Subject: 400 W servo motor for our indexing machines

We build small indexing and pick-and-place machines and need an AC servo motor for their horizontal axes, 50,000 a year. The axes need no holding when the power is off.

Our amplifier supplies three-phase 200 V, 2.8 A continuous and 8.5 A peak. From that we want 400 W: 1.27 N m at 3000 rpm, 3.82 N m peak and 5000 rpm top speed. Rotor inertia should stay under 0.25 kg cm². The amplifier expects 8192 counts a turn on a 5 V serial pair, true within 0.1 degree. It protects the motor with its own thermal model.

The mounting is the usual 60 mm square flange: pilot 50 h7, 3 mm high, and four M5 bolts on a 70 mm circle. The shaft is 14 h6, with its tip 30 mm ahead of the mounting face, and has a 5 x 5 x 20 key. Belts pull 245 N across it, 5 mm from the tip, and it sees 74 N along its axis, either way. Bearings should last 20,000 hours at 3000 rpm.

Behind the mounting face we have 140 mm. The limit on mass is 1.9 kg. Motors stand side by side, so keep the body within 60 mm of width and bring both leads out of one side, not the rear. They end in a four-way Universal Mate-N-Lok and a six-way IEEE 1394 plug, and fitters will tug them.

The machines run at up to 40 °C with some splashing: IP55 except at the shaft, insulation class B. The motor is bolted to an aluminium plate 250 mm square and 6 mm thick.

We aim at a works cost of 85 euros, tooling apart. Our motor works turns, mills, grinds, presses, winds, moulds, paints and assembles electronics. Outside suppliers cover castings, forgings, extrusions, powder metal, sheet work, springs, gears, magnets and bearings.

**Design reasoning**

**What 60 mm and 2.8 A have to yield**

The flange fixes the section, so torque must come from the field, the copper and the length. Taking 140 mm for the whole body, with no brake to house, I give the active iron 54 mm and keep the rest for bearings and position sensing.

A rotor of 26.2 mm over 54 mm needs a shear of 1.27/(2π × 0.0131² × 0.054) = 22 kPa. Ferrite magnets would help the price. Their remanence of about 0.4 T is a third of neodymium's, so the iron would grow to some 160 mm, more than the whole body may measure. Neodymium it is.

**Eight poles, twelve teeth**

With four poles, each piece of yoke carries twice the flux. The 3.3 mm behind each tooth would become 6.6 mm and take a third of the 9.75 mm slot depth. Eight poles keep the yoke thin, and 5000 rpm is only 333 Hz, which suits 0.5 mm sheet.

Each tooth has one coil of 48 turns of 0.6 mm wire. The rotor's surface then faces 1152 × 2.8 A / 82.3 mm = 39 kA/m. With a winding and skew factor of 0.84, the gap needs a field of 0.94 T. N48SH magnets, 2.8 mm thick with 0.6 mm to the iron, give about 1.25 × 2.8/(2.8 + 0.63) = 1.0 T at mid-pole when warm.

Cogging repeats every 15 degrees, so two rows of magnets stand 7.5 degrees apart. Two identical sintered cores do this. Their seats lie half the skew off the keyway, and the second core goes on reversed.

**Getting the copper in**

A one-piece stator has fewer joints, but a winding needle must pass between finished coils. Here only 0.65 mm separates neighbouring wires, and two insulating films lie in it. I therefore divide the stator into twelve T-shaped segments and wind each tooth in the open. Copper fills about 45% of the slot.

Tongues and grooves close the ring, and laser seams hold it. The works lists no welding, so a laser cell must be agreed with the buyer. The sheets are stamped and interlocked in one progressive die. Moulded insulators cover the ends, and die-cut polyester liners cover the slots. A ring-shaped FR4 board joins the coils in series and in star.

**A housing in four lengths**

The frame is extruded 6063. In steel its 0.15 kg would become 0.44 kg and take the motor to about 1.99 kg, over the limit. Die-casting the frame would need draft in the stator bore and core pins for eight 3.4 mm holes 76.5 mm long. Extrusion gives both straight and cheaply.

The two brackets and the encoder cover are A380 die castings, machined at seats, joints and holes. At 50,000 a year this serves the cost aim better than milling them from solid. Corners are cut back to 19.5 mm from the middle, which leaves 1 mm beside the heads of the M5 bolts. Four M3 tie screws draw the brackets onto the frame.

The stator is 0.09 mm larger than the frame's bore. At 200 °C the frame clears it by 0.14 mm. At 100 °C in service, 0.04 mm of grip remains before tolerances, which are still to be set.

**Belt pull and the bearings**

The pull acts 32.5 mm ahead of the front bearing's middle, and the bearings are 84 mm apart. The front one carries 245 × 116.5/84 = 340 N, the rear one 95 N. A wave spring adds 43 N along the shaft, so the worst axial load is 117 N.

For a 6202 the equivalent load is about 0.56 × 340 + 1.9 × 117 = 413 N, and 7.7 kN of capacity gives some 36,000 hours. A slimmer 6002 stays below 20,000.

A rearward push of 74 N exceeds the spring and would drive the encoder disc toward its reader. A stamped steel retainer therefore clamps the front outer ring; the bracket's boss stops 0.15 mm short so that it really clamps. The rear 6001 floats. At 28 mm it is wider than the 27 mm stator bore, so it goes on after the rotor.

The shaft is C45. Its circlip groove, 14.3 mm across, sees 245 × 27/287 = 23 MPa in bending. Even four times that for the notch, 92 MPa, stays below C45's fatigue limit of about 250 MPa.

**Reading 0.044 degree**

A magnet and Hall chip on the shaft's end would be cheaper. Such sensors commonly err by several tenths of a degree, and the limit is 0.1. I choose a glass disc with 2048 lines, read four times per line.

The disc sits on a hub on the motor's own shaft, which saves a second pair of bearings and a coupling. Its bore has 0.1 mm of play round the hub, worth 0.42 degree if left to chance. So the track is centred within 0.005 mm (0.02 degree) while the shaft turns, and the glue is then cured.

The fixed mask stands 0.35 mm from the disc. A graded shim sets this within 0.05 mm, and end play takes 0.1 mm, so 0.2 mm is left at worst. A die-cast carrier holds the board, and a moulded ring shields the disc and holds the emitter. The housing may reach 100 °C, so the photodiode array and the emitter are 125 °C grades.

**Two leads out of the top**

Both leads leave the top face, which keeps the 60 mm width free. Fixed leads avoid two sealed sockets on the body. A crimped hexagonal ring in the moulded power hood takes pull, push and twist before they reach the solder. Nitrile parts seal each jacket, silicone beds the hood, and a flat gasket seals the cover. The encoder lead has a small plug at its board.

**Assembly and service**

1. Wind the segments, weld the ring, solder on the board, shrink on the frame and varnish.
2. Build the rotor with front bearing, bracket and retainer. Guide it in, press on the rear bearing, and fit the rear bracket and tie screws.
3. Close the power hood. Fit carrier, shim, hub and disc, centre the disc, align the board and store the phase angle.
4. Fit cover, gasket and encoder clamp.

Two clamp screws and four cover screws open the encoder. After a bearing change the glued disc may run off centre; then hub and disc are replaced, and the phase angle is set again. The phase wires are varnished in, so a torn power lead costs the stator.

**A housing that burns fingers**

At 100 °C the painted aluminium burns at a touch, and hands will reach for the leads on top of it. A yellow hot-surface sign, 16 mm wide, therefore sticks on the top face ahead of the rating label, where neither lead covers it.

A sign stops no hand, so protection from burns is still missed. Before release the machine must get a vented guard over its motors. Its shape has to be worked out with the buyer, from the machine's row of motors, and its vents from how warm the windings get beneath it. The model doesn't have the guard.

**Check against the brief**

- Rated torque: estimated 1.34 N m after drag, magnets at 100 °C; to be tested.
- Peak torque: estimated under 2% above 3.82 N m; to be tested. This is the thinnest margin in the motor.
- 5000 rpm: estimated back voltage 162 V cold, against 200 V; to be tested.
- Inertia: met, about 0.21 kg cm² against 0.25: magnets 0.08, cores 0.05, shaft 0.05, and the rest in bearing rings, wrap, hub and disc.
- Length: met, 124.5 mm of 140. Mass: met, 1.7 kg of 1.9. Width: met, 60 mm.
- Flange, pilot, shaft and key: met, with 5.5 mm holes on 70 mm, pilot 49.99 x 3 mm, shaft 13.995 mm with its tip 30 mm out, key 5 x 5 x 20.
- Bearing life: met for fatigue, 36,000 hours against 20,000. Ordinary grease is likely to fall short near 100 °C, since its life halves with every 15 °C above 70; a high-temperature grease must be specified, and its life is to be tested.
- 8192 counts: met by the disc; the board's serial chips are not detailed, and need the amplifier's protocol from the buyer. Error within 0.1 degree: to be tested, since bearing play adds to the disc's 0.02.
- IP55 except at the shaft: to be tested. The shaft has only a 0.25 mm gap and no seal.
- Class B: to be tested with the guard fitted, since it holds back some heat. The copper loses about 3 × (2.8 A)² × 1.58 ohm = 37 W cold and 53 W at 130 °C, so the motor depends on its mounting plate. It has no temperature sensor.
- Leads from one side with the named plugs: met. Tugging: to be tested; the encoder lead is held only by its squeezed bush, and needs a crimped ring too if it slips.
- Works cost: not costed, so 85 euros isn't shown; parts and shop time must be summed before release. Castings, extrusion, sintered cores and a single lamination die serve it.

design.py (build123d, millimetres) builds the pieces and their assembly, and ends with product, the parts list, where each made piece names the folder of its shop programs. Its other words: bodies: what moves as one, the first standing still; joins: how the copies of a body hold; joints: a tree, each at 0 in the pose drawn; cables: drawn only; order: each copy with the way it comes from, and how far; show: about six seconds of the product at work; stands: false if it is held, hung or bolted down; mounted: what a wall, door or bench holds; in_place: wound, tied or threaded where it sits; yearly: how many are made in a year; spec: the ratings, loads, sizes and flows of such a product; drives: what moves each axis; tools: tool points with their payload. Part 1 of 2:

FILE: design.py
"""400 W AC servo motor with a 60 mm flange: 8 poles, 12 wound segments, optical encoder.

The pieces on the motor's axis are built along z, which runs rearward from the mounting face; y is up.
"""

import math

from build123d import *


# ---- Housing
SIDE = 60
RELIEF, RELIEF_R, EDGE_R = 19.5, 4, 1.5  # the corners are relieved for the M5 mounting bolts and their key
FLANGE_T, FLANGE_R, FLANGE_BREAK = 6, 4, 0.3
BOLT_CIRCLE, BOLT_D = 70, 5.5  # 60 mm servo flange: four M5 on 70
PILOT_D, PILOT_H = 49.99, 3  # 60 mm servo flange: pilot 50 h7
FRAME_Z, FRAME_END, BRACKET_END, LENGTH = 12, 88.5, 93, 124.5
STOCK = 0.5  # on the machined faces of the castings
DRAFT, CORE_DRAFT, COVER_DRAFT, ROOM_DRAFT = 1.3, 3, 0.9, 1.8
LEAD_IN = 0.4
SPIGOT_D, FRONT_SPIGOT, REAR_SPIGOT = 54.97, 2.5, 1.5
TIE_AT, COVER_SCREW_AT = (26, 15.5), (15.5, 26)  # each four times round the axis
TIE_L, TIE_SEAT, TIE_HEAD_D = 85, 89.8, 6
M3, M3_CLEAR, M25, M25_CLEAR = 3, 3.4, 2.5, 2.9
TAP_PAST = 1  # thread beyond a screw's tip

# ---- Front bracket
RIM_R, GROOVE_R, GROOVE_Z = 23.9, (19, 23.2), 0.8
FACE_R, FACE_Z, NOSE_R = 18.6, -1, (9, 10.5)
SHAFT_GAP_D = 15.5
FRONT_BEARING, FRONT_BEARING_Z = (15, 35, 11, 21.4), 2  # 6202: bore, outside, width, inner ring
CIRCLIP_ROOM_R, CIRCLIP_ROOM_Z, SHIELD_ROOM_R = 12.3, 0.5, 15.5
BOSS_SHORT = 0.15  # the boss ends short of the bearing, so that the retainer clamps the outer ring
POCKET_R, POCKET_W, POCKET_Z, POCKET_ARC = 23, 5.4, 3.8, 95
RETAINER_R, RETAINER_SEAT, RETAINER_HEAD_D, RETAINER_SCREW_L = 21.3, 1.6, 5, 14
RETAINER_T, RETAINER_BORE, RETAINER_D, BOSS_FACE_R = 2.5, 31, 50.6, 25.4  # the bracket's recess centres the retainer
RETAINER_PEG_R, RETAINER_PEG_ANGLE, RETAINER_PEG_D, RETAINER_PEG_H = 22.2, 10.3, 2.5, 1.2  # two pegs astride a rib clock it

# ---- Stator
SEGMENTS, STATOR_D, STATOR_BORE = 12, 55, 27
SHRINK = 0.09  # at 100 C the frame has outgrown the iron by 0.05
STACK_Z, STACK, SHEET = 23, 54, 0.5
LAYERS = round(STACK / SHEET)
TOOTH_W, TOOTH_TIP_W, TIP_Y, NECK_Y, YOKE_Y = 4.2, 5.2, 13.8, 14.45, 24.2
TONGUE_AT, TONGUE_R, TONGUE_PLAY, WELD_GROOVE = 26.2, 0.5, 0.02, 0.25
PEG_Y, PEG_D, PEG_L = 25.85, 1.6, 2
LOCK_Y, LOCK_D, LOCK_H, LOCK_GRIP = 19.5, 1.5, 0.25, 0.02
LINER_T, LINER_LIP, FLAP_L, FLAP_PLAY = 0.19, 1.4, 10.6, 0.02
LINER_LAP, FLAP_EAR, EAR_W = 2, 2.5, 9.5  # the liner laps each insulator; the flap's ears stand further out, between the end turns
NECK_ANGLE = math.degrees(math.atan2((TOOTH_TIP_W - TOOTH_W) / 2, NECK_Y - TIP_Y))
WIRE, WIRE_PITCH = 0.6, 0.68  # the pitch has room for the enamel: IEC 60317 grade 2 is 0.679 over all at its thickest
WIRE_LAYERS = ((26, 0), (0, 23), (21, 0), (0, 14), (8, 1))  # where each layer begins and ends, in half pitches from the yoke: 48 turns
LAYER_PITCH = WIRE_PITCH * math.cos(math.radians(30))  # each layer lies in the grooves of the one below
COIL_X, COIL_Y = TOOTH_W / 2 + LINER_T + WIRE_PITCH / 2, YOKE_Y - LINER_T - WIRE_PITCH / 2
SADDLE_R = 0.5
SADDLE_H = LINER_LAP + SADDLE_R
OUTER_GUIDE, INNER_GUIDE, FOOT_Y = (12.4, 1, 6.4), (TOOTH_W, 0.9, 4), 26.9  # width, thickness and height of the coil guides
FRAME_RAW_BORE = 54
LINK_BOARD_D, LINK_BOARD_BORE, LINK_BOARD_T, LEAD_HOLE = 52, 27, 1.2, 0.9
LINK_BOARD_Z = STACK_Z + STACK + OUTER_GUIDE[2]
COIL_LEAD_Z = LINK_BOARD_Z + LINK_BOARD_T + 0.6
PHASE_PAD_Y = (22.6, 19, 15.4)  # U, V, W: lands on the board's rear face, away from the coils

# ---- Rotor
SHAFT_D, SHAFT_OUT, SHAFT_STEP_Z = 13.995, 30, -2.6  # 14 h6
KEY_W, KEY_L, KEYWAY_DEPTH, KEYWAY_L, KEY_ANGLE = 5, 20, 3, 22.5, 10  # DIN 6885 A 5 x 5 x 20
KEYWAY_W, CENTRE_D = 4.98, 2.4  # keyway 5 N9
BEARING_GRIP, CORE_PLAY = 0.01, 0.02  # the cores slide on, keyed and bonded
SMALL_KEY, CORE_KEY_L, HUB_KEY_L, SMALL_KEYWAY, HUB_KEYWAY = 2, 20, 6, (1.98, 1.2), (2.04, 1)  # DIN 6885 A 2 x 2; width and depth in shaft and hub
CIRCLIP_GROOVE_D, CIRCLIP_GROOVE_W, CIRCLIP_T = 14.3, 1.1, 1  # DIN 471 15 x 1
COLLAR_D, CORE_BORE, CORE_FLATS, NECK_D = 19.4, 15, 20.2, 14.7  # collar and neck are the bearings' shoulders
POLES, ROWS, SKEW = 8, 2, 7.5
ROW_L = STACK / ROWS
MAGNET_W, MAGNET_T, MAGNET_EDGE, ROTOR_D = 7.6, 2.8, 1.9, 26.2
MAGNET_PLAY, CORE_RIB = 0.1, 0.5  # each magnet lies between two ribs
REAR_BEARING, REAR_BEARING_Z = (12, 28, 8, 17.1), 87.5  # 6001
WAVE_OD, WAVE_ID, WAVE_T, WAVE_H = 27.6, 21, 0.3, 1.4  # 2.5 high when free, 43 N as fitted
STUB_D, STUB_Z, HUB_KEY_Z, SHAFT_END = 7.99, 96.5, 101, 106.5

# ---- Rear bracket and cover
REAR_BOSS_D, REAR_BOSS_END, REAR_HOLE_D, FLOAT = 33.97, 98.9, 16, 0.02
REAR_POCKET_R, REAR_POCKET_Z, DECK_D, DECK_Z = 24.4, 90.8, 53.95, 94.8
GASKET_T, GASKET_SQUEEZE = 0.5, 0.1
COVER_Z = BRACKET_END + GASKET_T - GASKET_SQUEEZE
COVER_BORE, COVER_BORE_L, COVER_WALL = 54, 2.5, 2.2
NOTCH_Z, NOTCH_AT, NOTCH_R, COVER_SCREW_L = 118.2, (10.8, 22.4), 4, 30

# ---- Encoder
CARRIER_BORE, CARRIER_T = 34, 2.5
CARRIER_WALL_R, CARRIER_WALL_Z, CARRIER_WALL_ARC = (18.6, 22.4), 107.5, 84
POST_R, POST_D, POST_ANGLE, BOARD_SCREW_L, CARRIER_SCREW_L = 21.3, 5.6, 60, 6, 6
RING_Z, RING_D, RING_WALL, RING_GAP = DECK_Z + CARRIER_T, 36.6, 1.3, 0.3
HOLDER_Z, HOLDER_T, HOLDER_W, RING_KEY_W, RING_KEY_R, LEAD_WAY = 104.7, 2, 6, 10.6, 21, (3, 5)
TRACK_R, LED_D, LED_PITCH = 13.5, 3, 2.54
SHIM_D, SHIM_BORE, SHIM_T = 12, 8.1, 0.8  # chosen for each motor, from 0.2 to 1.4 thick
HUB_Z, HUB_FLOOR = STUB_Z + SHIM_T, SHAFT_END + 1
HUB_BORE, HUB_KEYWAY_END = math.ceil(STUB_D), HUB_Z + 7.8
HUB_D, HUB_FLANGE_D, HUB_FLANGE_T, HUB_SPIGOT_D, HUB_SCREW_L = 13, 20, 1.5, 8.8, 10  # the spigot leaves the disc room to be centred by its track
DISC_D, DISC_BORE, DISC_T, DISC_Z = 32, 9, 1, 109.5
HUB_END = DISC_Z + DISC_T + 0.5
MASK_GAP = 0.35  # set within 0.05 by the shim, which takes up all tolerances, solder and glue; end play closes it by 0.1
MASK_T, ARRAY_W, ARRAY_T = 0.5, 4, 0.9
DETECTOR_SIZE, DETECTOR_R, DETECTOR_T, DETECTOR_X = (10, 12), 1.5, 1, 11
DETECTOR_NETS = ("+3V3", "A", "A_N", "B", "B_N", "Z", "Z_N", "CU", "CV", "CW", "LIGHT", "GND")  # count and index in pairs, pole tracks, light monitor
DETECTOR_LAND_D, DETECTOR_LANDS = 1, [(side * 1.5 * (k - 2.5), -side * 4.9) for side in (1, -1) for k in range(6)]
MASK_Z = DISC_Z + DISC_T + MASK_GAP
BOARD_Z = MASK_Z + MASK_T + ARRAY_T + DETECTOR_T
BOARD_D, BOARD_BORE, BOARD_FLAT, BOARD_T, BOARD_HOLE = 49.6, 9, 21.5, 1.6, 3.2  # the holes let the read head be shifted 0.35 onto the track
BOARD_NOTCH_X, BOARD_NOTCH_W = 22, 4  # for the emitter's lead
SOCKET_Y, SOCKET_L, SOCKET_H, SOCKET_PITCH, SOCKET_GRIP = 12, 5.5, 3.5, 1.25, 0.04  # Molex PicoBlade
SIGNAL_WAYS, EMITTER_WAYS, EMITTER_SOCKET_AT = 4, 2, (18.3, -10.5)

# ---- Outlets; these are built with z up from the top face and y along the motor
BED, SEAL_SQUEEZE = 0.65, 0.3  # the hood's bed of sealant; what grommet and bush are squeezed by
POWER_LEAD_D, ENCODER_LEAD_D, CORE_D, SIGNAL_D = 7, 6, 1.7, 0.9
HOOD_Y, HOOD_W, HOOD_L, HOOD_H, HOOD_WALL = 72.7, 22, 20.5, 11, 1.6
HOOD_BEVEL, HOOD_ROOF_L, HOOD_SLOPE_L, HOOD_TAIL_H = (4, 2.2), 13, 3.5, 8.4
HOOD_SCREW_X, HOOD_SCREW_Y, HOOD_SEAT, HOOD_RECESS_D, HOOD_SCREW_L = 8, 18, 5.2, 5.8, 10
HOOD_FOOT_D, HOOD_FOOT_H = 4.8, 0.7
GROMMET_D, GROMMET_Z, GROMMET_L = 9, 4.4, 2.8
ARCH_DRAFT = 4  # the sides of the grommet's arch lean so far that the mould's halves can shut along them
GROMMET_STEP_Y, GROMMET_STEP_D, GROMMET_BORE = 1.2, 9.8, 6.8
CAGE_W, CAGE_RIB, CAGE_SLOT, PULL_RING_PLAY = 12.6, 1.2, 7.3, 0.2  # the hood's pocket for the pull ring
PULL_RING_FLATS, PULL_RING_BORE, PULL_RING_L = 9, 6.2, 3  # both hexagons, as crimped
PULL_RING_Y = GROMMET_L + CAGE_RIB
WINDOW_X, WINDOW_Y, WINDOW_W, WINDOW_R = -3.1, 83.3, 8.6, 2  # a notch, open to the frame's rear end
LINING_T, LINING_L, CORE_PITCH, CORE_HOLE = 0.5, 2.4, 2.3, 1.6
CORE_Y = LINK_BOARD_Z + LINK_BOARD_T + CORE_D / 2
CORE_LANES = [WINDOW_X + k * CORE_PITCH for k in (1, 0, -1)]  # U, V, W
EARTH_AT, EARTH_SCREW_L, LUG_T, LUG_BARREL = (6.1, 83.3), 5, 0.8, (-4.4, 3.4)
LOCK_WASHER = (6.2, 1.3, 0.8)  # DIN 127 B 3: outside, width, thickness
CLAMP_Y, CLAMP_W, CLAMP_L, CLAMP_H, CLAMP_CORNER = 99.7, 27.5, 12, 9.4, 3
CLAMP_SCREW_X, CLAMP_SEAT, CLAMP_RECESS_D, CLAMP_SCREW_L = 9.5, 6.9, 6, 10
BUSH_D, BUSH_H, BUSH_NECK_D, OUTLET_D, CLAMP_PAD = 9, 7.4, 7.6, 8, 29.5
CLAMP_CORES, CLAMP_CORE_SIZE = (16.2, 7), (5.2, 1.8)
RIB_AT, RIB_Z = (6.8, 23.3), 97.7  # ribs in the cover keep the clamp's screw holes blind
LABEL_Y, LABEL_SIZE, LABEL_T = 41.4, (33.5, 20), 0.1
SIGN_Y, SIGN_R, SIGN_EDGE_R = 19.5, 10, 1  # hot-surface triangle, ahead of the rating label and clear of the leads

# ---- Plugs; these are built along x, from the cable's end to the tip
PIN_PITCH, PLUG_L, PLUG_BODY, SILO_D = 6.35, 25.5, (14.5, 26.6, 7), 5.3  # Universal Mate-N-Lok, 4 ways
TUBE_D, TUBE_L = 6.6, 2.5
GRIP_L, GRIP_STEP, GRIP_FRONT_H, GRIP_BACK_H, GRIP_T = 31, 16, 18, 13, 9.4
GRIP_SEAM_X, GRIP_SEAM, BUTTON_X, BUTTON_L, BUTTON_GAP = 23, 0.25, 9.6, 7, 0.4
SHELL_L, SHELL_SIZE = 10.5, (5.4, 11.3)  # IEEE 1394, 6 ways
SLEEVE_L = 14


def turned(point, degrees):
    """A point of the plane, turned about the origin."""
    c, s = math.cos(math.radians(degrees)), math.sin(math.radians(degrees))
    return point[0] * c - point[1] * s, point[0] * s + point[1] * c


def around(point, count, start=0):
    return [turned(point, start + 360 * k / count) for k in range(count)]


def outline(corners, plane=Plane.XY):
    """A face from its corners (x, y), or (x, y, radius) where they are rounded."""
    points = [Vector(c[0], c[1]) for c in corners]
    runs = [rounded_corner(points[k - 1], points[k], points[(k + 1) % len(points)], c[2]) if len(c) == 3 else [points[k]] for k, c in enumerate(corners)]
    with BuildSketch(plane) as face:
        with BuildLine():
            for run, following in zip(runs, runs[1:] + runs[:1]):
                if len(run) == 3:
                    ThreePointArc(*run)
                if (following[0] - run[-1]).length > 1e-6:
                    Line(run[-1], following[0])
        make_face()
    return face.sketch


def beside(points, distance):
    """The line through these points, shifted to its right."""
    ways = [(Vector(b) - Vector(a)).normalized() for a, b in zip(points, points[1:])]
    rights = [Vector(way.Y, -way.X) for way in (ways[0], *ways, ways[-1])]
    return [tuple(Vector(p) + (a + b) * (distance / (1 + a.dot(b))))[:2] for p, a, b in zip(points, rights, rights[1:])]


def rounded_corner(before, corner, after, radius):
    """Start, middle and end of the arc that rounds a corner."""
    back, ahead = (before - corner).normalized(), (after - corner).normalized()
    half = math.acos(back.dot(ahead)) / 2
    reach, rise = radius / math.tan(half), radius / math.sin(half) - radius
    return [corner + back * reach, corner + (back + ahead).normalized() * rise, corner + ahead * reach]


def half_section(*corners):
    """The half section (radius, z) of a round feature."""
    return outline(corners, Plane.XZ)


def mirrored(corners):
    """Corners of the +x side, followed by those of the -x side."""
    return [*corners, *[(-c[0], *c[1:]) for c in reversed(corners)]]


def slope(height, degrees):
    return height * math.tan(math.radians(degrees))


def body_corners(inset=0.0):
    """The square with its four reliefs."""
    side, relief = SIDE / 2 - inset, RELIEF - inset
    corner = [(side, relief, EDGE_R - inset), (relief, relief, RELIEF_R + inset), (relief, side, EDGE_R - inset)]
    return [(*turned(c, 90 * k), c[2]) for k in range(4) for c in corner]


TIE_HOLES, COVER_HOLES = around(TIE_AT, 4), around(COVER_SCREW_AT, 4)
RETAINER_HOLES = around((0, RETAINER_R), 3)
RETAINER_PEGS = [turned((0, RETAINER_PEG_R), side * RETAINER_PEG_ANGLE) for side in (1, -1)]
CARRIER_HOLES, POSTS = around((POST_R, 0), 3), around((POST_R, 0), 3, POST_ANGLE)
FRONT_BEARING_END, REAR_BEARING_END = FRONT_BEARING_Z + FRONT_BEARING[2], REAR_BEARING_Z + REAR_BEARING[2]
TIE_THREAD = FRAME_Z - (TIE_SEAT - TIE_L) + TAP_PAST
HOOD_THREAD = HOOD_SCREW_L - HOOD_SEAT - BED + TAP_PAST
CLAMP_THREAD = CLAMP_SCREW_L - CLAMP_SEAT + TAP_PAST
SHAFT_THREAD = HUB_SCREW_L - (HUB_END - SHAFT_END) + TAP_PAST
POST_THREAD = BOARD_SCREW_L - BOARD_T + TAP_PAST


def top_face(height):
    """A plane on the motor's top: x across as seen from the shaft's end, y along the motor."""
    return Plane((0, height, 0), x_dir=(-1, 0, 0), z_dir=(0, 1, 0))


# ================================================================ housing
def front_casting():
    pilot, seat, boss = PILOT_D / 2 + STOCK, FRONT_BEARING[1] / 2 - STOCK, FRONT_BEARING_END - BOSS_SHORT + STOCK
    spigot, spigot_end, wall = SPIGOT_D / 2 + STOCK, FRAME_Z + FRONT_SPIGOT, POCKET_R + POCKET_W / 2 + 0.2
    nose, hole, floor = -PILOT_H - STOCK, SHAFT_GAP_D / 2 - STOCK, FRONT_BEARING_Z + STOCK
    with BuildPart() as casting:
        with BuildSketch(Plane.XY.offset(-STOCK)):
            RectangleRounded(SIDE, SIDE, FLANGE_R)
        extrude(amount=STOCK + FLANGE_T, taper=DRAFT)
        extrude(outline(body_corners(slope(STOCK + FLANGE_T, DRAFT)), Plane.XY.offset(FLANGE_T)), amount=FRAME_Z + STOCK - FLANGE_T, dir=(0, 0, 1), taper=DRAFT)
        revolve(half_section((0, nose), (pilot - 0.15, nose), (pilot, -STOCK, 0.6), (pilot + 1, -STOCK), (pilot + 1, 0), (0, 0)), Axis.Z)  # pilot
        revolve(half_section((0, FRAME_Z), (spigot, FRAME_Z), (spigot - 0.15, spigot_end), (0, spigot_end)), Axis.Z)  # spigot
        revolve(half_section((NOSE_R[0] - 0.2, nose), (NOSE_R[1], FACE_Z, 1.5), (FACE_R, FACE_Z, 0.5), (GROOVE_R[0], GROOVE_Z, 0.8),
                             (GROOVE_R[1], GROOVE_Z, 0.8), (RIM_R + 0.1, nose)), Axis.Z, mode=Mode.SUBTRACT)  # recess round the shaft
        revolve(half_section((0, nose), (hole - 0.25, nose), (hole, CIRCLIP_ROOM_Z), (CIRCLIP_ROOM_R, CIRCLIP_ROOM_Z, 0.8), (CIRCLIP_ROOM_R + 0.2, FRONT_BEARING_Z - STOCK),
                             (SHIELD_ROOM_R, FRONT_BEARING_Z - STOCK, 0.8), (SHIELD_ROOM_R + 0.15, floor), (seat - 0.3, floor, 0.8), (seat + 0.2, boss),
                             (wall, boss), (wall + 0.15, spigot_end), (0, spigot_end)), Axis.Z, mode=Mode.SUBTRACT)  # bearing room
        with BuildSketch(Plane.XY.offset(boss)):
            for k in range(3):
                SlotArc(Edge.make_circle(POCKET_R, start_angle=30 - POCKET_ARC / 2 + 120 * k, end_angle=30 + POCKET_ARC / 2 + 120 * k), POCKET_W)
        extrude(amount=POCKET_Z - boss, taper=CORE_DRAFT, mode=Mode.SUBTRACT)  # cored between the screw ribs
        fillet([e for e in casting.edges() if abs(e.center().Z - POCKET_Z) < 1e-3 and e.bounding_box().size.Z < 1e-3], 1)
        with BuildSketch(Plane.XY.offset(boss)), Locations(RETAINER_HOLES):
            Circle(M25_CLEAR / 2 - 0.05)
        extrude(amount=POCKET_Z + 1 - boss, taper=2, mode=Mode.SUBTRACT)  # cored leads for the drill
        for holes, d in ((TIE_HOLES, M3 - 0.5), (COVER_HOLES, M3_CLEAR)):
            with BuildSketch(Plane.XY.offset(FRAME_Z + STOCK)), Locations(holes):
                Circle(d / 2)
            extrude(amount=POCKET_Z + 1 - FRAME_Z - STOCK, taper=2, mode=Mode.SUBTRACT)  # the thick corners are cored
        fillet([e for e in casting.edges() if abs(e.center().Z - POCKET_Z - 1) < 1e-3 and e.bounding_box().size.Z < 1e-3], 0.6)
    return casting.part


def make_front_bracket():
    pilot, spigot, seat, spigot_end = PILOT_D / 2, SPIGOT_D / 2, FRONT_BEARING[1] / 2, FRAME_Z + FRONT_SPIGOT
    boss = FRONT_BEARING_END - BOSS_SHORT
    with BuildPart() as bracket:
        add(front_casting())
        revolve(half_section((0, -PILOT_H), (pilot - LEAD_IN, -PILOT_H), (pilot, LEAD_IN - PILOT_H), (pilot, 0), (SIDE, 0), (SIDE, -2 * PILOT_H), (0, -2 * PILOT_H)),
                Axis.Z, mode=Mode.SUBTRACT)  # mounting face and pilot
        chamfer(bracket.faces().filter_by(Plane.XY).sort_by_distance((SIDE / 2 - 1, 0, -0.1))[0].outer_wire().edges(), FLANGE_BREAK)
        revolve(half_section((spigot - LEAD_IN, spigot_end), (spigot, spigot_end - LEAD_IN), (spigot, FRAME_Z), (SIDE, FRAME_Z), (SIDE, spigot_end)), Axis.Z, mode=Mode.SUBTRACT)
        revolve(half_section((0, -PILOT_H), (SHAFT_GAP_D / 2, -PILOT_H), (SHAFT_GAP_D / 2, FRONT_BEARING_Z), (seat, FRONT_BEARING_Z), (seat, boss - LEAD_IN), (seat + LEAD_IN, boss),
                             (BOSS_FACE_R, boss), (BOSS_FACE_R, spigot_end), (0, spigot_end)), Axis.Z, mode=Mode.SUBTRACT)  # seat 35 H7 for the 6202, and the retainer's face
        with PolarLocations(BOLT_CIRCLE / 2, 4, 45):
            Hole(BOLT_D / 2)
        with Locations(Plane.XY.offset(-PILOT_H).reverse()), Locations([(x, -y) for x, y in RETAINER_HOLES]):
            CounterBoreHole(M25_CLEAR / 2, RETAINER_HEAD_D / 2, PILOT_H + RETAINER_SEAT)
        with BuildSketch(Plane.XY.offset(FRAME_Z)), Locations(TIE_HOLES):
            Circle(M3 / 2)
        extrude(amount=-TIE_THREAD, mode=Mode.SUBTRACT)  # M3 for the tie screws
    return bracket.part


def make_frame():
    bore, raw, seat = STATOR_D / 2, FRAME_RAW_BORE / 2, FRAME_Z + FRONT_SPIGOT + 1
    with BuildPart() as frame:
        extrude(outline(body_corners(), Plane.XY.offset(FRAME_Z)), amount=FRAME_END - FRAME_Z, dir=(0, 0, 1))
        revolve(half_section((0, FRAME_Z), (bore + LEAD_IN, FRAME_Z), (bore, FRAME_Z + LEAD_IN), (bore, seat), (raw, seat), (raw, STACK_Z), (bore, STACK_Z),
                             (bore, FRAME_END - LEAD_IN), (bore + LEAD_IN, FRAME_END), (0, FRAME_END)), Axis.Z, mode=Mode.SUBTRACT)  # the stator stops on a shoulder
        with Locations(Plane.XY.offset(FRAME_END)), Locations(TIE_HOLES + COVER_HOLES):
            Hole(M3_CLEAR / 2)  # extruded: four for the tie screws, four clear the cover screws' tips
        with BuildSketch(top_face(SIDE / 2)):
            with Locations((WINDOW_X, FRAME_END)):
                RectangleRounded(WINDOW_W, 2 * (FRAME_END - WINDOW_Y), WINDOW_R)  # the phase wires slide in here with the stator
            with Locations(EARTH_AT):
                Circle(M3 / 2)  # M3 for the earth
        extrude(amount=-SIDE / 8, mode=Mode.SUBTRACT)
    return frame.part


def rear_casting():
    front, back, deck, spigot = FRAME_END - STOCK, BRACKET_END + STOCK, DECK_Z + STOCK, SPIGOT_D / 2 + STOCK
    boss, seat, floor, hole = REAR_BOSS_D / 2, REAR_BEARING[1] / 2 - STOCK, REAR_BEARING_END + WAVE_H - STOCK, REAR_HOLE_D / 2
    lip = FRAME_END - REAR_SPIGOT
    with BuildPart() as casting:
        extrude(outline(body_corners(), Plane.XY.offset(front)), amount=back - front, dir=(0, 0, 1), taper=DRAFT)
        revolve(half_section((0, lip), (spigot - 0.1, lip), (spigot, front), (0, front)), Axis.Z)  # spigot
        revolve(half_section((0, back), (DECK_D / 2 + STOCK, back), (DECK_D / 2 + STOCK - 0.1, deck), (boss + STOCK, deck), (boss + STOCK - 0.1, REAR_BOSS_END), (0, REAR_BOSS_END)),
                Axis.Z)  # pilots of the cover and the encoder
        revolve(half_section((0, lip), (REAR_POCKET_R + 0.4, lip), (REAR_POCKET_R, REAR_POCKET_Z, 1), (boss + 0.3, REAR_POCKET_Z, 1), (boss + 0.1, lip + 1), (0, lip + 1)), Axis.Z, mode=Mode.SUBTRACT)
        revolve(half_section((0, REAR_BEARING_Z), (boss - 0.1, REAR_BEARING_Z), (boss + 0.1, lip + 1), (0, lip + 1)), Axis.Z)  # bearing boss
        revolve(half_section((0, REAR_BEARING_Z), (seat + 0.2, REAR_BEARING_Z), (seat - 0.3, floor, 0.8), (hole + 0.2, floor), (hole, REAR_BOSS_END), (0, REAR_BOSS_END)), Axis.Z, mode=Mode.SUBTRACT)
    return casting.part


def make_rear_bracket():
    spigot, lip, seat, floor = SPIGOT_D / 2, FRAME_END - REAR_SPIGOT, (REAR_BEARING[1] + FLOAT) / 2, REAR_BEARING_END + WAVE_H
    boss, deck = REAR_BOSS_D / 2, DECK_D / 2
    with BuildPart() as bracket:
        add(rear_casting())
        revolve(half_section((spigot - LEAD_IN, lip), (spigot, lip + LEAD_IN), (spigot, FRAME_END), (SIDE, FRAME_END), (SIDE, lip)), Axis.Z, mode=Mode.SUBTRACT)
        revolve(half_section((0, REAR_BEARING_Z), (seat + LEAD_IN, REAR_BEARING_Z), (seat, REAR_BEARING_Z + LEAD_IN), (seat, floor), (0, floor)), Axis.Z, mode=Mode.SUBTRACT)  # the 6001 slides here
        revolve(half_section((boss - LEAD_IN, REAR_BOSS_END), (boss, REAR_BOSS_END - LEAD_IN), (boss, DECK_Z), (deck - LEAD_IN, DECK_Z), (deck, DECK_Z - LEAD_IN), (deck, BRACKET_END),
                             (SIDE, BRACKET_END), (SIDE, REAR_BOSS_END)), Axis.Z, mode=Mode.SUBTRACT)
        with Locations(Plane.XY.offset(BRACKET_END)):
            with Locations(TIE_HOLES):
                CounterBoreHole(M3_CLEAR / 2, TIE_HEAD_D / 2, BRACKET_END - TIE_SEAT)
            with Locations(COVER_HOLES):
                Hole(M3 / 2)
            with Locations(CARRIER_HOLES):
                Hole(M25 / 2)
        with BuildSketch(top_face(SIDE / 2)), Locations([(side * HOOD_SCREW_X, HOOD_Y + HOOD_SCREW_Y) for side in (1, -1)]):
            Circle(M25 / 2)
        extrude(amount=-HOOD_THREAD, mode=Mode.SUBTRACT)  # M2.5 for the hood
    return bracket.part


def notches(z, grown):
    """The cover's four screw notches, on their floor."""
    x, y = NOTCH_AT[0] - grown, NOTCH_AT[1] - grown
    corners = [(x, y, NOTCH_R + grown), (SIDE / 2 + 2, y), (SIDE / 2 + 2, SIDE / 2 + 2), (x, SIDE / 2 + 2)]
    return [outline(corners, Plane.XY.offset(z).rotated((0, 0, 90 * k))) for k in range(4)]


def cover_room():
    mouth, lid = COVER_Z - STOCK, LENGTH - COVER_WALL
    with BuildPart() as room:
        revolve(half_section((0, mouth), (COVER_BORE / 2 - 0.2, mouth), (COVER_BORE / 2 - 0.2 - slope(lid - mouth, ROOM_DRAFT), lid, 1), (0, lid)), Axis.Z)
        for notch in notches(NOTCH_Z - COVER_WALL, COVER_WALL):
            extrude(notch, amount=2 * LENGTH - 2 * NOTCH_Z, dir=(0, 0, 1), taper=-CORE_DRAFT, mode=Mode.SUBTRACT)
        for side in (1, -1):
            x, y = RIB_AT
            rib = outline([(side * x, y, 1), (side * SIDE / 4, y), (side * SIDE / 4, SIDE / 2), (side * x, SIDE / 2)][::side], Plane.XY.offset(RIB_Z))
            extrude(rib, amount=LENGTH - RIB_Z, dir=(0, 0, 1), taper=-ROOM_DRAFT, mode=Mode.SUBTRACT)
    return room.part


def cover_casting():
    mouth = COVER_Z - STOCK
    with BuildPart() as casting:
        extrude(outline(body_corners(), Plane.XY.offset(mouth)), amount=LENGTH - mouth, dir=(0, 0, 1), taper=COVER_DRAFT)
        fillet(casting.faces().sort_by(Axis.Z)[-1].edges(), 0.6)
        for notch in notches(NOTCH_Z, 0):
            extrude(notch, amount=LENGTH - NOTCH_Z + 1, dir=(0, 0, 1), taper=-CORE_DRAFT, mode=Mode.SUBTRACT)
        add(cover_room(), mode=Mode.SUBTRACT)
    return casting.part


def make_encoder_cover():
    bore = COVER_BORE / 2
    with BuildPart() as cover:
        add(cover_casting())
        revolve(half_section((0, COVER_Z - 1), (SIDE, COVER_Z - 1), (SIDE, COVER_Z), (bore + LEAD_IN, COVER_Z), (bore, COVER_Z + LEAD_IN), (bore, COVER_Z + COVER_BORE_L), (0, COVER_Z + COVER_BORE_L)),
                Axis.Z, mode=Mode.SUBTRACT)  # joint face and pilot bore
        with Locations(Plane.XY.offset(NOTCH_Z)), Locations(COVER_HOLES):
            Hole(M3_CLEAR / 2)
        with BuildSketch(top_face(CLAMP_PAD)), Locations((0, CLAMP_Y - 2)):
            RectangleRounded(CLAMP_W + 1, CLAMP_L + 4.6, 3)
        extrude(amount=1, mode=Mode.SUBTRACT)  # level seat under the clamp
        with BuildSketch(top_face(CLAMP_PAD)), Locations((0, CLAMP_Y)):
            Circle(OUTLET_D / 2)
        extrude(amount=-SIDE / 8, mode=Mode.SUBTRACT)
        with BuildSketch(top_face(CLAMP_PAD)), Locations((0, CLAMP_Y)), GridLocations(2 * CLAMP_SCREW_X, 0, 2, 1):
            Circle(M25 / 2)
        extrude(amount=-CLAMP_THREAD, mode=Mode.SUBTRACT)  # blind M2.5 for the clamp
    return cover.part


def make_cover_gasket():
    with BuildPart() as gasket:
        with BuildSketch():
            add(outline(body_corners(0.1)))
            Circle(COVER_BORE / 2, mode=Mode.SUBTRACT)
            with Locations(COVER_HOLES):
                Circle(M3_CLEAR / 2, mode=Mode.SUBTRACT)
        extrude(amount=GASKET_T)
    return gasket.part


def make_bearing_retainer():
    with BuildPart() as retainer:
        with BuildSketch():
            Circle(RETAINER_D / 2)
            Circle(RETAINER_BORE / 2, mode=Mode.SUBTRACT)
            with Locations(RETAINER_HOLES):
                Circle(M25 / 2, mode=Mode.SUBTRACT)
        extrude(amount=RETAINER_T)
        for z, mode in ((0, Mode.ADD), (RETAINER_T, Mode.SUBTRACT)):  # half-sheared pegs, and their pits
            with BuildSketch(Plane.XY.offset(z)), Locations(RETAINER_PEGS):
                Circle(RETAINER_PEG_D / 2)
            extrude(amount=-RETAINER_PEG_H, mode=mode)
    return retainer.part


# ================================================================ stator
def lamination_corners():
    """One tooth with its piece of yoke: a tongue on one edge, a groove in the other, and room for the seams' welds."""
    half, outer, bore = 180 / SEGMENTS, (STATOR_D + SHRINK) / 2, STATOR_BORE / 2
    tip, groove = math.asin(TOOTH_TIP_W / 2 / bore), TONGUE_R + TONGUE_PLAY

    def joint(angle, r):
        return [turned((0, TONGUE_AT - r), angle), (*turned((r, TONGUE_AT - r), angle), r), (*turned((r, TONGUE_AT + r), angle), r), turned((0, TONGUE_AT + r), angle)]

    flank = [(TOOTH_TIP_W / 2, bore * math.cos(tip)), (TOOTH_TIP_W / 2, TIP_Y), (TOOTH_W / 2, NECK_Y, 2 * LINER_T), (TOOTH_W / 2, YOKE_Y, 2 * LINER_T), (slope(YOKE_Y, half), YOKE_Y)]
    arc = half - math.degrees(2 * WELD_GROOVE / outer)
    back = [turned((0, outer - WELD_GROOVE), -half), turned((0, outer), -arc), (0, outer / math.cos(math.radians(arc)), outer), turned((0, outer), arc), turned((0, outer - WELD_GROOVE), half)]
    return [(0, bore / math.cos(tip), bore), *flank, *joint(-half, TONGUE_R), *back, *joint(half, groove)[::-1], *mirrored(flank)[len(flank):]]


def make_lamination():
    with BuildPart() as lamination:
        extrude(outline(lamination_corners()), amount=SHEET, dir=(0, 0, 1))
        with Locations((0, PEG_Y)):
            Hole(PEG_D / 2)
        with Locations((0, LOCK_Y, SHEET)):  # the half-sheared peg locks into the next sheet's pit
            Cylinder(LOCK_D / 2, LOCK_H, align=(Align.CENTER, Align.CENTER, Align.MIN))
        with Locations((0, LOCK_Y, 0)):
            Cylinder((LOCK_D - LOCK_GRIP) / 2, LOCK_H, align=(Align.CENTER, Align.CENTER, Align.MIN), mode=Mode.SUBTRACT)
    return lamination.part


def make_end_lamination():
    """The last sheet of a stack: its lock is pierced right through, which parts the stacks in the die."""
    with BuildPart() as lamination:
        extrude(outline(lamination_corners()), amount=SHEET, dir=(0, 0, 1))
        with Locations((0, PEG_Y)):
            Hole(PEG_D / 2)
        with Locations((0, LOCK_Y)):
            Hole((LOCK_D - LOCK_GRIP) / 2)
    return lamination.part


def make_insulator():
    """It carries on the tooth's flanks and the yoke's face, so that the liners lap it."""
    half, (outer_w, outer_t, _), (_, inner_t, _) = TOOTH_W / 2, OUTER_GUIDE, INNER_GUIDE
    with BuildPart() as insulator:
        saddle = outline(mirrored([(half, 0), (half, SADDLE_H, SADDLE_R - LINER_T)]), Plane.XZ.offset(inner_t / 2 - NECK_Y))
        extrude(saddle, amount=YOKE_Y - NECK_Y + inner_t, dir=(0, 1, 0))  # saddle under the end turns
        for y, (width, thickness, height) in ((YOKE_Y + outer_t / 2, OUTER_GUIDE), (NECK_Y - inner_t / 2, INNER_GUIDE)):  # coil guides
            with BuildSketch(), Locations((0, y)):
                RectangleRounded(width, thickness, 0.3)
            extrude(amount=height, taper=0.6)
        extrude(outline(mirrored([(outer_w / 2 - 0.6, YOKE_Y + outer_t / 2), (outer_w / 2 - 0.6, PEG_Y), (PEG_D, FOOT_Y, 2)])), amount=outer_t, dir=(0, 0, 1), taper=1)  # foot on the yoke
        with BuildSketch(), Locations((0, PEG_Y)):
            Circle(PEG_D / 2 + 0.02)
        extrude(amount=-PEG_L)
        chamfer(insulator.edges().sort_by(Axis.Z)[0], 0.3)
    return insulator.part


def liner_corners():
    """The liner's outside: a lip over the tooth's tip, the flank, the yoke's face, and a flap down the middle of the slot."""
    half = 180 / SEGMENTS
    neck, corner = Vector(TOOTH_W / 2, NECK_Y), Vector(slope(YOKE_Y, half) - FLAP_PLAY, YOKE_Y)
    lip, flap = neck + Vector(turned((0, -LINER_LIP), NECK_ANGLE)), corner + Vector(turned((0, -FLAP_L), -half))
    return [tuple(p)[:2] for p in (lip, neck, Vector(TOOTH_W / 2, YOKE_Y), corner, flap)]


def make_slot_liner():
    """It wraps one side of a coil. The flap is folded down after winding; two flaps part the phases in each slot."""
    outside, inside = liner_corners(), beside(liner_corners(), LINER_T)
    section = [outside[0], *[(*p, 2 * LINER_T) for p in outside[1:-1]], outside[-1], inside[-1], *[(*p, LINER_T) for p in inside[-2:0:-1]], inside[0]]
    ear = [tuple(Vector(outside[-1]) + Vector(turned((0, EAR_W), -180 / SEGMENTS)))[:2], outside[-1]]
    with BuildPart() as liner:
        extrude(outline(section), amount=STACK / 2 + LINER_LAP, both=True)
        extrude(outline([*ear, *beside(ear, LINER_T)[::-1]]), amount=STACK / 2 + LINER_LAP + FLAP_EAR, both=True)
    return liner.part


def coil_passes():
    """Where the wire lies (x, y, layer) each time that it runs along the tooth: forward on the +x flank, back on the -x flank."""
    passes = []
    for layer, (first, last) in enumerate(WIRE_LAYERS):
        step = 1 if last > first else -1
        for place in range(first, last + step, step):
            passes.append(((-1) ** len(passes) * (COIL_X + layer * LAYER_PITCH), COIL_Y - place * WIRE_PITCH / 2, layer))
    return passes


COIL_START, COIL_FINISH = coil_passes()[0][:2], coil_passes()[-1][:2]


def end_turns():
    """From pass a to pass b over a saddle: the height z at which the wire crosses, and its two corners' radii. It steps on along the tooth in the second corner."""
    passes = coil_passes()
    for a, b in zip(passes, passes[1:]):
        layer = a[2] + 0.2 if a[1] == b[1] else b[2]  # at the yoke it only begins to climb
        z = -math.copysign(STACK / 2 + SADDLE_H + (layer + 0.5) * WIRE_PITCH, a[0])
        yield Vector(a[0], a[1], z), Vector(b[0], b[1], z), [SADDLE_R + WIRE_PITCH / 2 + k * LAYER_PITCH for k in (a[2], layer)]


def make_coil():
    """48 turns about the middle of the stack, in five nested layers; both ends stand up at the rear."""
    lead = COIL_LEAD_Z - STACK_Z - STACK / 2
    with BuildPart() as coil:
        with BuildLine() as wire:
            here = Vector(*COIL_START, lead)
            for a, b, (first, second) in end_turns():
                over, back = Vector(b.X, a.Y, a.Z), Vector(b.X, a.Y, 0)
                rise, fall = rounded_corner(here, a, over, first), rounded_corner(a, over, back, second)
                Line(here, rise[0])
                ThreePointArc(*rise)
                Line(rise[-1], fall[0])
                quarter = Edge.make_three_point_arc(*fall)
                here = Spline([quarter @ (k / 4) + (b - over) * k / 4 for k in range(5)], tangents=[quarter % 0, quarter % 1]) @ 1
            Line(here, (*COIL_FINISH, lead))
        with BuildSketch(Plane.XY.offset(lead)), Locations(COIL_START):
            Circle(WIRE / 2 + 0.01)
        sweep(path=wire.wire())
    return coil.part


PHASE_PADS = [(-x, y) for x, y in zip(CORE_LANES, PHASE_PAD_Y)]


def make_connection_board():
    with BuildPart() as board:
        with BuildSketch():
            Circle(LINK_BOARD_D / 2)
            Circle(LINK_BOARD_BORE / 2, mode=Mode.SUBTRACT)
            with Locations(around(COIL_START, SEGMENTS) + around(COIL_FINISH, SEGMENTS)):
                Circle(LEAD_HOLE / 2, mode=Mode.SUBTRACT)
        extrude(amount=LINK_BOARD_T)
    return board.part


# ================================================================ rotor
SHAFT_STEPS = [(SHAFT_D, -SHAFT_OUT), (FRONT_BEARING[0] + BEARING_GRIP, SHAFT_STEP_Z), (COLLAR_D, FRONT_BEARING_END), (CORE_BORE - CORE_PLAY, STACK_Z),
               (NECK_D, STACK_Z + STACK), (REAR_BEARING[0] + BEARING_GRIP, REAR_BEARING_Z), (STUB_D, STUB_Z)]  # diameter, and where it begins
SMALL_KEYS = [(CORE_BORE - CORE_PLAY, STACK_Z + STACK / 2, CORE_KEY_L), (STUB_D, HUB_KEY_Z, HUB_KEY_L)]  # seat, middle, length; in line with the output key


def shaft_profile(steps=SHAFT_STEPS):
    """Radius and z of each corner from the tip to the rear end, with a lead-in at each step."""
    corners, before = [], 0
    for d, z in [*steps, (0, SHAFT_END)]:
        r, rise = d / 2, abs(d - before) / 2
        edge = LEAD_IN if rise > 2 * LEAD_IN else rise
        corners += [(before / 2, z), (r - edge, z), (r, z + edge)] if d > before else [(before / 2, z - edge), (before / 2 - edge, z), (r, z)]
        before = d
    return [c for c, last in zip(corners, [None, *corners]) if last is None or math.dist(c, last) > 1e-6]


def make_shaft():
    with BuildPart() as shaft:
        revolve(half_section(*shaft_profile()), Axis.Z)
        groove = FRONT_BEARING_Z - CIRCLIP_GROOVE_W
        revolve(half_section((CIRCLIP_GROOVE_D / 2, groove), (COLLAR_D, groove), (COLLAR_D, FRONT_BEARING_Z), (CIRCLIP_GROOVE_D / 2, FRONT_BEARING_Z)), Axis.Z, mode=Mode.SUBTRACT)
        revolve(half_section((0, -SHAFT_OUT), (CENTRE_D / 2, -SHAFT_OUT), (0, slope(CENTRE_D / 2, 60) - SHAFT_OUT)), Axis.Z, mode=Mode.SUBTRACT)  # centre hole
        with BuildSketch(Plane.XZ.offset(SHAFT_D / 2 - KEYWAY_DEPTH)), Locations((0, -SHAFT_OUT)):
            SlotOverall(2 * KEYWAY_L, KEYWAY_W, rotation=90)
        extrude(amount=KEYWAY_DEPTH, mode=Mode.SUBTRACT)
        for d, z, length in SMALL_KEYS:  # these clock the cores and the disc hub
            with BuildSketch(Plane.XZ.offset(d / 2 - SMALL_KEYWAY[1])), Locations((0, z)):
                SlotOverall(length, SMALL_KEYWAY[0], rotation=90)
            extrude(amount=SMALL_KEY, mode=Mode.SUBTRACT)
        with BuildSketch(Plane.XY.offset(SHAFT_END)):
            Circle(M3 / 2)
        extrude(amount=-SHAFT_THREAD, mode=Mode.SUBTRACT)  # M3 for the disc hub
    return shaft.part


def parallel_key(length, width, edge):
    """DIN 6885 A."""
    with BuildPart() as key:
        with BuildSketch():
            SlotOverall(length, width)
        extrude(amount=width)
        chamfer(key.faces().sort_by(Axis.Z)[0].edges() + key.faces().sort_by(Axis.Z)[-1].edges(), edge)
    return key.part


def make_key():
    return parallel_key(KEY_L, KEY_W, 0.3)


def make_core_key():
    return parallel_key(CORE_KEY_L, SMALL_KEY, 0.2)


def make_hub_key():
    return parallel_key(HUB_KEY_L, SMALL_KEY, 0.2)


def core_outline():
    """Eight seats with ribs between them, half the skew off the keyway: the second core goes on the other way round."""
    with BuildSketch() as seats:
        Circle(math.hypot(CORE_FLATS / 2 + CORE_RIB, MAGNET_W / 2))
        with PolarLocations(CORE_FLATS / 2, POLES, SKEW / 2):
            Rectangle(MAGNET_T, MAGNET_W + MAGNET_PLAY, align=(Align.MIN, Align.CENTER), mode=Mode.SUBTRACT)
        fillet(seats.vertices(), 0.1)
    return seats.sketch


def keyed_bore(d, bore):
    """A hole of diameter d with the keyway of that bore, toward -y."""
    with BuildSketch() as hole:
        Circle(d / 2)
        Rectangle(HUB_KEYWAY[0], bore / 2 + HUB_KEYWAY[1], align=(Align.CENTER, Align.MAX))
    return hole.sketch


def make_rotor_core():
    bore = CORE_BORE / 2
    with BuildPart() as core:
        extrude(core_outline(), amount=ROW_L)
        extrude(keyed_bore(CORE_BORE, CORE_BORE), amount=ROW_L, mode=Mode.SUBTRACT)
        revolve(half_section((0, 0), (bore + LEAD_IN, 0), (bore - LEAD_IN, 2 * LEAD_IN), (bore - LEAD_IN, ROW_L - 2 * LEAD_IN), (bore + LEAD_IN, ROW_L), (0, ROW_L)), Axis.Z, mode=Mode.SUBTRACT)  # lead-ins
    return core.part


def make_magnet():
    flat = CORE_FLATS / 2
    with BuildPart() as magnet:
        with BuildSketch():
            with BuildLine():
                Polyline((MAGNET_W / 2, flat + MAGNET_EDGE), (MAGNET_W / 2, flat), (-MAGNET_W / 2, flat), (-MAGNET_W / 2, flat + MAGNET_EDGE))
                ThreePointArc((-MAGNET_W / 2, flat + MAGNET_EDGE), (0, flat + MAGNET_T), (MAGNET_W / 2, flat + MAGNET_EDGE))
            make_face()
        extrude(amount=ROW_L, dir=(0, 0, 1))
    return magnet.part


def make_magnet_wrap():
    with BuildPart() as wrap:
        with BuildSketch():
            Circle(ROTOR_D / 2)
            Circle(CORE_FLATS / 2 + MAGNET_T, mode=Mode.SUBTRACT)
        extrude(amount=STACK)
    return wrap.part


def inner_ring(bore, outside, width, ring):
    with BuildPart() as part:
        revolve(half_section((bore / 2, 0, 0.3), (ring / 2, 0), (ring / 2, width), (bore / 2, width, 0.3)), Axis.Z)
        with Locations((0, 0, width / 2)):
            Torus((bore + outside) / 4, 0.15 * (outside - bore) + 0.02, mode=Mode.SUBTRACT)  # raceway
    return part.part


def outer_ring(bore, outside, width, ring):
    shield, inside = (outside - (outside - ring) / 3) / 2, ring / 2 + 0.05
    with BuildPart() as part:
        revolve(half_section((inside, 0.3), (shield, 0.3), (shield, 0), (outside / 2, 0, 0.3), (outside / 2, width, 0.3), (shield, width), (shield, width - 0.3), (inside, width - 0.3)), Axis.Z)
        with Locations((0, 0, width / 2)):
            Torus((bore + outside) / 4, 0.15 * (outside - bore))  # path of the balls
    return part.part


def make_front_inner_ring():
    return inner_ring(*FRONT_BEARING)


def make_front_outer_ring():
    return outer_ring(*FRONT_BEARING)


def make_rear_inner_ring():
    return inner_ring(*REAR_BEARING)


def make_rear_outer_ring():
    return outer_ring(*REAR_BEARING)


def make_circlip():
    inner, width, lug, lug_w, gap, hole = CIRCLIP_GROOVE_D / 2, 2.2, 3.6, 3.4, 3.3, 1.7
    across = (gap + lug_w) / 2
    with BuildPart() as ring:
        with BuildSketch() as flat:
            with Locations((0, 0.2 * width)):
                Circle(inner + 0.8 * width)
            with Locations((-across, -0.6 * inner), (across, -0.6 * inner)):
                Rectangle(lug_w, inner + lug, align=(Align.CENTER, Align.MAX))
            Circle(inner + lug, mode=Mode.INTERSECT)
            Circle(inner, mode=Mode.SUBTRACT)
            Rectangle(gap, inner + 2 * lug, align=(Align.CENTER, Align.MAX), mode=Mode.SUBTRACT)
            fillet(flat.vertices(), 0.15 * width)
            down = math.sqrt((inner + lug - hole) ** 2 - across**2)
            with Locations((-across, -down), (across, -down)):
                Circle(hole / 2, mode=Mode.SUBTRACT)
        extrude(amount=CIRCLIP_T)
    return ring.part


def make_wave_washer():
    wave = (WAVE_H - WAVE_T) / 2
    rims = [Edge.make_spline([(*turned((d / 2, 0), a), wave + wave * math.cos(math.radians(3 * a))) for a in range(0, 360, 10)], periodic=True) for d in (WAVE_ID, WAVE_OD)]
    with BuildPart() as washer:
        extrude(Face.make_surface_from_curves(*rims), amount=WAVE_T, dir=(0, 0, 1))
    return washer.part


# ================================================================ encoder
def carrier_casting():
    base, (inside, outside) = DECK_Z - STOCK, CARRIER_WALL_R
    reach, half = outside + 1, CARRIER_WALL_ARC / 2
    with BuildPart() as casting:
        revolve(half_section((CARRIER_BORE / 2 - STOCK, base), (BOARD_D / 2, base), (BOARD_D / 2 - 0.15, RING_Z), (CARRIER_BORE / 2 - STOCK + 0.15, RING_Z)), Axis.Z)
        with BuildSketch(Plane.XY.offset(RING_Z)) as walls:
            for k in range(3):
                angle = POST_ANGLE + 120 * k
                Polygon((0, 0), turned((reach, 0), angle - half), turned((2 * reach, 0), angle), turned((reach, 0), angle + half), align=None)
            Circle(outside, mode=Mode.INTERSECT)
            Circle(inside, mode=Mode.SUBTRACT)
            fillet(walls.vertices(), 1)
        extrude(amount=CARRIER_WALL_Z - RING_Z, taper=2)
        with BuildSketch(Plane.XY.offset(RING_Z)), Locations(POSTS):
            Circle(POST_D / 2)
        extrude(amount=BOARD_Z + STOCK - RING_Z, taper=DRAFT)
    return casting.part

def make_encoder_carrier():
    bore = CARRIER_BORE / 2
    with BuildPart() as carrier:
        add(carrier_casting())
        revolve(half_section((0, DECK_Z - 1), (SIDE, DECK_Z - 1), (SIDE, DECK_Z), (bore + LEAD_IN, DECK_Z), (bore, DECK_Z + LEAD_IN), (bore, RING_Z), (0, RING_Z)), Axis.Z, mode=Mode.SUBTRACT)
        split(bisect_by=Plane.XY.offset(BOARD_Z), keep=Keep.BOTTOM)  # the posts are faced level
        with Locations(Plane.XY.offset(RING_Z)), Locations(CARRIER_HOLES):
            Hole(M25_CLEAR / 2)
        with BuildSketch(Plane.XY.offset(BOARD_Z)), Locations(POSTS):
            Circle(M25 / 2)
        extrude(amount=-POST_THREAD, mode=Mode.SUBTRACT)
    return carrier.part


def make_dust_ring():
    outer, inner, below, above = RING_D / 2, RING_D / 2 - RING_WALL, slope(HOLDER_Z - RING_Z, 1), slope(BOARD_Z - HOLDER_Z, 1)
    top = BOARD_Z - RING_GAP
    with BuildPart() as ring:
        revolve(half_section((inner + below, RING_Z), (outer - below, RING_Z), (outer, HOLDER_Z), (outer - above, top), (inner + above, top), (inner, HOLDER_Z)), Axis.Z)
        with BuildSketch(Plane.XY.offset(HOLDER_Z)):  # holder of the emitter, and a key between the carrier's walls
            with Locations((TRACK_R, 0)):
                Circle(HOLDER_W / 2)
                Rectangle(outer - TRACK_R, HOLDER_W, align=(Align.MIN, Align.CENTER))
            with Locations((inner - 0.2, 0)):
                RectangleRounded(RING_KEY_R - inner + 0.2, RING_KEY_W, 0.5, align=(Align.MIN, Align.CENTER))
        extrude(amount=HOLDER_T, taper=1)
        with Locations((TRACK_R, 0, HOLDER_Z)):
            Hole(LED_D / 2 + 0.04)
        extrude(outline(mirrored([(LEAD_WAY[0] / 2 + 0.3, RING_Z), (LEAD_WAY[0] / 2, RING_Z + LEAD_WAY[1])]), Plane.YZ.offset(inner - 1)), amount=RING_WALL + 2, dir=(1, 0, 0), mode=Mode.SUBTRACT)  # way for the emitter's lead
    return ring.part


def make_emitter():
    with BuildPart() as led:
        revolve(half_section((0, 0), (1.9, 0), (1.9, 1), (LED_D / 2, 1), (LED_D / 2, 5.2, 1.4), (0, 5.2)), Axis.Z)
        with BuildSketch(), GridLocations(0, LED_PITCH, 1, 2):
            Rectangle(0.5, 0.5)
        extrude(amount=-3)
    return led.part


def hub_profile():
    flange = DISC_Z - HUB_FLANGE_T
    return [(HUB_D / 2 - LEAD_IN, HUB_Z), (HUB_D / 2, HUB_Z + LEAD_IN), (HUB_D / 2, flange), (HUB_FLANGE_D / 2, flange), (HUB_FLANGE_D / 2, DISC_Z),
            (HUB_SPIGOT_D / 2, DISC_Z), (HUB_SPIGOT_D / 2, HUB_END - LEAD_IN), (HUB_SPIGOT_D / 2 - LEAD_IN, HUB_END)]


def make_disc_hub():
    bore = HUB_BORE / 2
    with BuildPart() as hub:
        revolve(half_section(*hub_profile(), (M3_CLEAR / 2, HUB_END), (M3_CLEAR / 2, HUB_FLOOR), (bore, HUB_FLOOR), (bore, HUB_Z + LEAD_IN), (bore + LEAD_IN, HUB_Z)), Axis.Z)
        extrude(Plane.XY.offset(HUB_Z) * keyed_bore(bore, HUB_BORE), amount=HUB_KEYWAY_END - HUB_Z, mode=Mode.SUBTRACT)
    return hub.part


def make_gap_shim():
    with BuildPart() as shim:
        with BuildSketch():
            Circle(SHIM_D / 2)
            Circle(SHIM_BORE / 2, mode=Mode.SUBTRACT)
        extrude(amount=SHIM_T)
    return shim.part


def make_code_disc():
    with BuildPart() as disc:
        with BuildSketch():
            Circle(DISC_D / 2)
            Circle(DISC_BORE / 2, mode=Mode.SUBTRACT)
        extrude(amount=DISC_T)
    return disc.part


def slab(length, width, thickness, radius=0.2):
    with BuildPart() as part:
        with BuildSketch():
            RectangleRounded(length, width, radius)
        extrude(amount=thickness)
    return part.part


def make_fixed_mask():
    return slab(ARRAY_W, ARRAY_W, MASK_T)


def make_photo_array():
    return slab(ARRAY_W, ARRAY_W, ARRAY_T)


def make_detector_board():
    return slab(*DETECTOR_SIZE, DETECTOR_T, DETECTOR_R)


def make_encoder_board():
    with BuildPart() as board:
        with BuildSketch():
            Circle(BOARD_D / 2)
            with Locations((0, BOARD_FLAT)):
                Rectangle(BOARD_D, BOARD_D, align=(Align.CENTER, Align.MIN), mode=Mode.SUBTRACT)  # the lead passes here
            with Locations((BOARD_NOTCH_X, 0)):
                SlotOverall(BOARD_D / 4, BOARD_NOTCH_W, align=(Align.MIN, Align.CENTER), mode=Mode.SUBTRACT)
            Circle(BOARD_BORE / 2, mode=Mode.SUBTRACT)
            with Locations(POSTS):
                Circle(BOARD_HOLE / 2, mode=Mode.SUBTRACT)
        extrude(amount=BOARD_T)
    return board.part


def picoblade_socket(ways):
    width, length, height = (ways - 1) * SOCKET_PITCH + 3, SOCKET_L, SOCKET_H
    with BuildPart() as socket:
        with Locations((0, -1.05, 0)):
            Box(width, length, height, align=(Align.CENTER, Align.MIN, Align.MIN))
        with Locations((0, 1, 0.5)):
            Box(width - 1, length, height - 1, align=(Align.CENTER, Align.MIN, Align.MIN), mode=Mode.SUBTRACT)
            Box(1, length, height, align=(Align.CENTER, Align.MIN, Align.MIN), mode=Mode.SUBTRACT)  # keyway
    return socket.part


def picoblade_plug(ways):
    width, length, height = (ways - 1) * SOCKET_PITCH + 3, SOCKET_L, SOCKET_H
    with BuildPart() as plug:
        with Locations((0, 1, 0.5)):
            Box(width - 1 + SOCKET_GRIP, length - 1, height - 1, align=(Align.CENTER, Align.MIN, Align.MIN))
            Box(0.9, length - 1, height - 0.5, align=(Align.CENTER, Align.MIN, Align.MIN))  # key
    return plug.part


def make_board_socket():
    return picoblade_socket(SIGNAL_WAYS)


def make_board_plug():
    return picoblade_plug(SIGNAL_WAYS)


def make_emitter_socket():
    return picoblade_socket(EMITTER_WAYS)


def make_emitter_plug():
    return picoblade_plug(EMITTER_WAYS)


# ================================================================ outlets
HOOD_SCREWS = [(side * HOOD_SCREW_X, HOOD_SCREW_Y) for side in (1, -1)]
CLAMP_SCREWS = [(side * CLAMP_SCREW_X, 0) for side in (1, -1)]


def hood_form(wall):
    """The hood's outside, or with a wall its room."""
    half, top, tail = HOOD_W / 2 - wall, HOOD_H - wall, HOOD_TAIL_H - wall
    across, down = HOOD_BEVEL
    shift = wall / 4
    with BuildPart() as form:
        with BuildSketch(), Locations((0, HOOD_L / 2)):
            RectangleRounded(2 * half, HOOD_L - 2 * wall, 1)
        extrude(amount=top, taper=1.5)
        extrude(outline(mirrored([(half + 1, 0), (half + 1, top - down * (across + 1.2) / across + 2 * shift), (HOOD_W / 2 - across - 0.2 - shift, top, 0.6)]), Plane.XZ),
                amount=HOOD_L, dir=(0, 1, 0), mode=Mode.INTERSECT)
        extrude(outline([(HOOD_ROOF_L - shift, top), (HOOD_ROOF_L + HOOD_SLOPE_L - shift, tail), (HOOD_L, tail), (HOOD_L, top)], Plane.YZ), amount=HOOD_W, both=True, mode=Mode.SUBTRACT)
    return form.part


def hood_recesses(z, grown):
    r = HOOD_RECESS_D / 2 + grown
    x, y = HOOD_SCREW_X - r, HOOD_SCREW_Y - r
    return [outline([(side * x, y, r), (side * HOOD_W, y), (side * HOOD_W, 2 * HOOD_L), (side * x, 2 * HOOD_L)][::side], Plane.XY.offset(z)) for side in (1, -1)]


def hood_room():
    """The hood's inside. A cage behind the front wall shuts the pull ring in: a rib before it, a rib behind it, and a cheek on each flat."""
    ring_end = PULL_RING_Y + PULL_RING_L
    with BuildPart() as room:
        add(hood_form(HOOD_WALL))
        for boss in hood_recesses(0, HOOD_WALL - 0.2):
            extrude(boss, amount=HOOD_H, dir=(0, 0, 1), taper=-1.5, mode=Mode.SUBTRACT)
        for z, end in ((0, ring_end), (GROMMET_Z - 0.4, ring_end + CAGE_RIB)):  # the rear rib ends above the earth screw
            with BuildSketch(Plane.XY.offset(z)):
                RectangleRounded(CAGE_W + 2 * slope(z, 1), end, 0.5, align=(Align.CENTER, Align.MIN))
            extrude(amount=HOOD_H, taper=-1, mode=Mode.SUBTRACT)
        with BuildSketch(), Locations((0, PULL_RING_Y + PULL_RING_L / 2)):
            Rectangle(PULL_RING_FLATS + 1.5 * PULL_RING_PLAY, PULL_RING_L + 2 * PULL_RING_PLAY)
        extrude(amount=HOOD_H - HOOD_WALL + 0.1, taper=1)
        extrude(arch(CAGE_SLOT, GROMMET_STEP_Y), amount=ring_end + 2 * CAGE_RIB - GROMMET_STEP_Y, dir=(0, 1, 0))
        extrude(arch(GROMMET_STEP_D, GROMMET_STEP_Y), amount=GROMMET_L - GROMMET_STEP_Y, dir=(0, 1, 0))
    return room.part


def arch(width, y, foot=0.0):
    """The grommet's section: round above the lead, with tangent sides that spread to its foot."""
    r = width / 2
    x, rise = turned((r, 0), ARCH_DRAFT)
    z = GROMMET_Z + rise
    toe = x + slope(z - foot, ARCH_DRAFT)
    with BuildSketch(Plane.XZ.offset(-y)) as section:
        with BuildLine():
            Polyline((x, z), (toe, foot), (-toe, foot), (-x, z))
            ThreePointArc((-x, z), (0, GROMMET_Z + r), (x, z))
        make_face()
    return section.sketch


def make_power_hood():
    with BuildPart() as hood:
        add(hood_form(0))
        for recess in hood_recesses(HOOD_SEAT, 0):
            extrude(recess, amount=HOOD_H, dir=(0, 0, 1), taper=-1.5, mode=Mode.SUBTRACT)
        add(hood_room(), mode=Mode.SUBTRACT)
        extrude(arch(GROMMET_D, 0), amount=GROMMET_L, dir=(0, 1, 0), mode=Mode.SUBTRACT)
        with BuildSketch(), Locations(HOOD_SCREWS):
            Circle(HOOD_FOOT_D / 2)
        extrude(amount=-HOOD_FOOT_H, taper=3)  # feet: the screws clamp these, not the sealant
        with Locations(HOOD_SCREWS):
            Hole(M25_CLEAR / 2)
    return hood.part
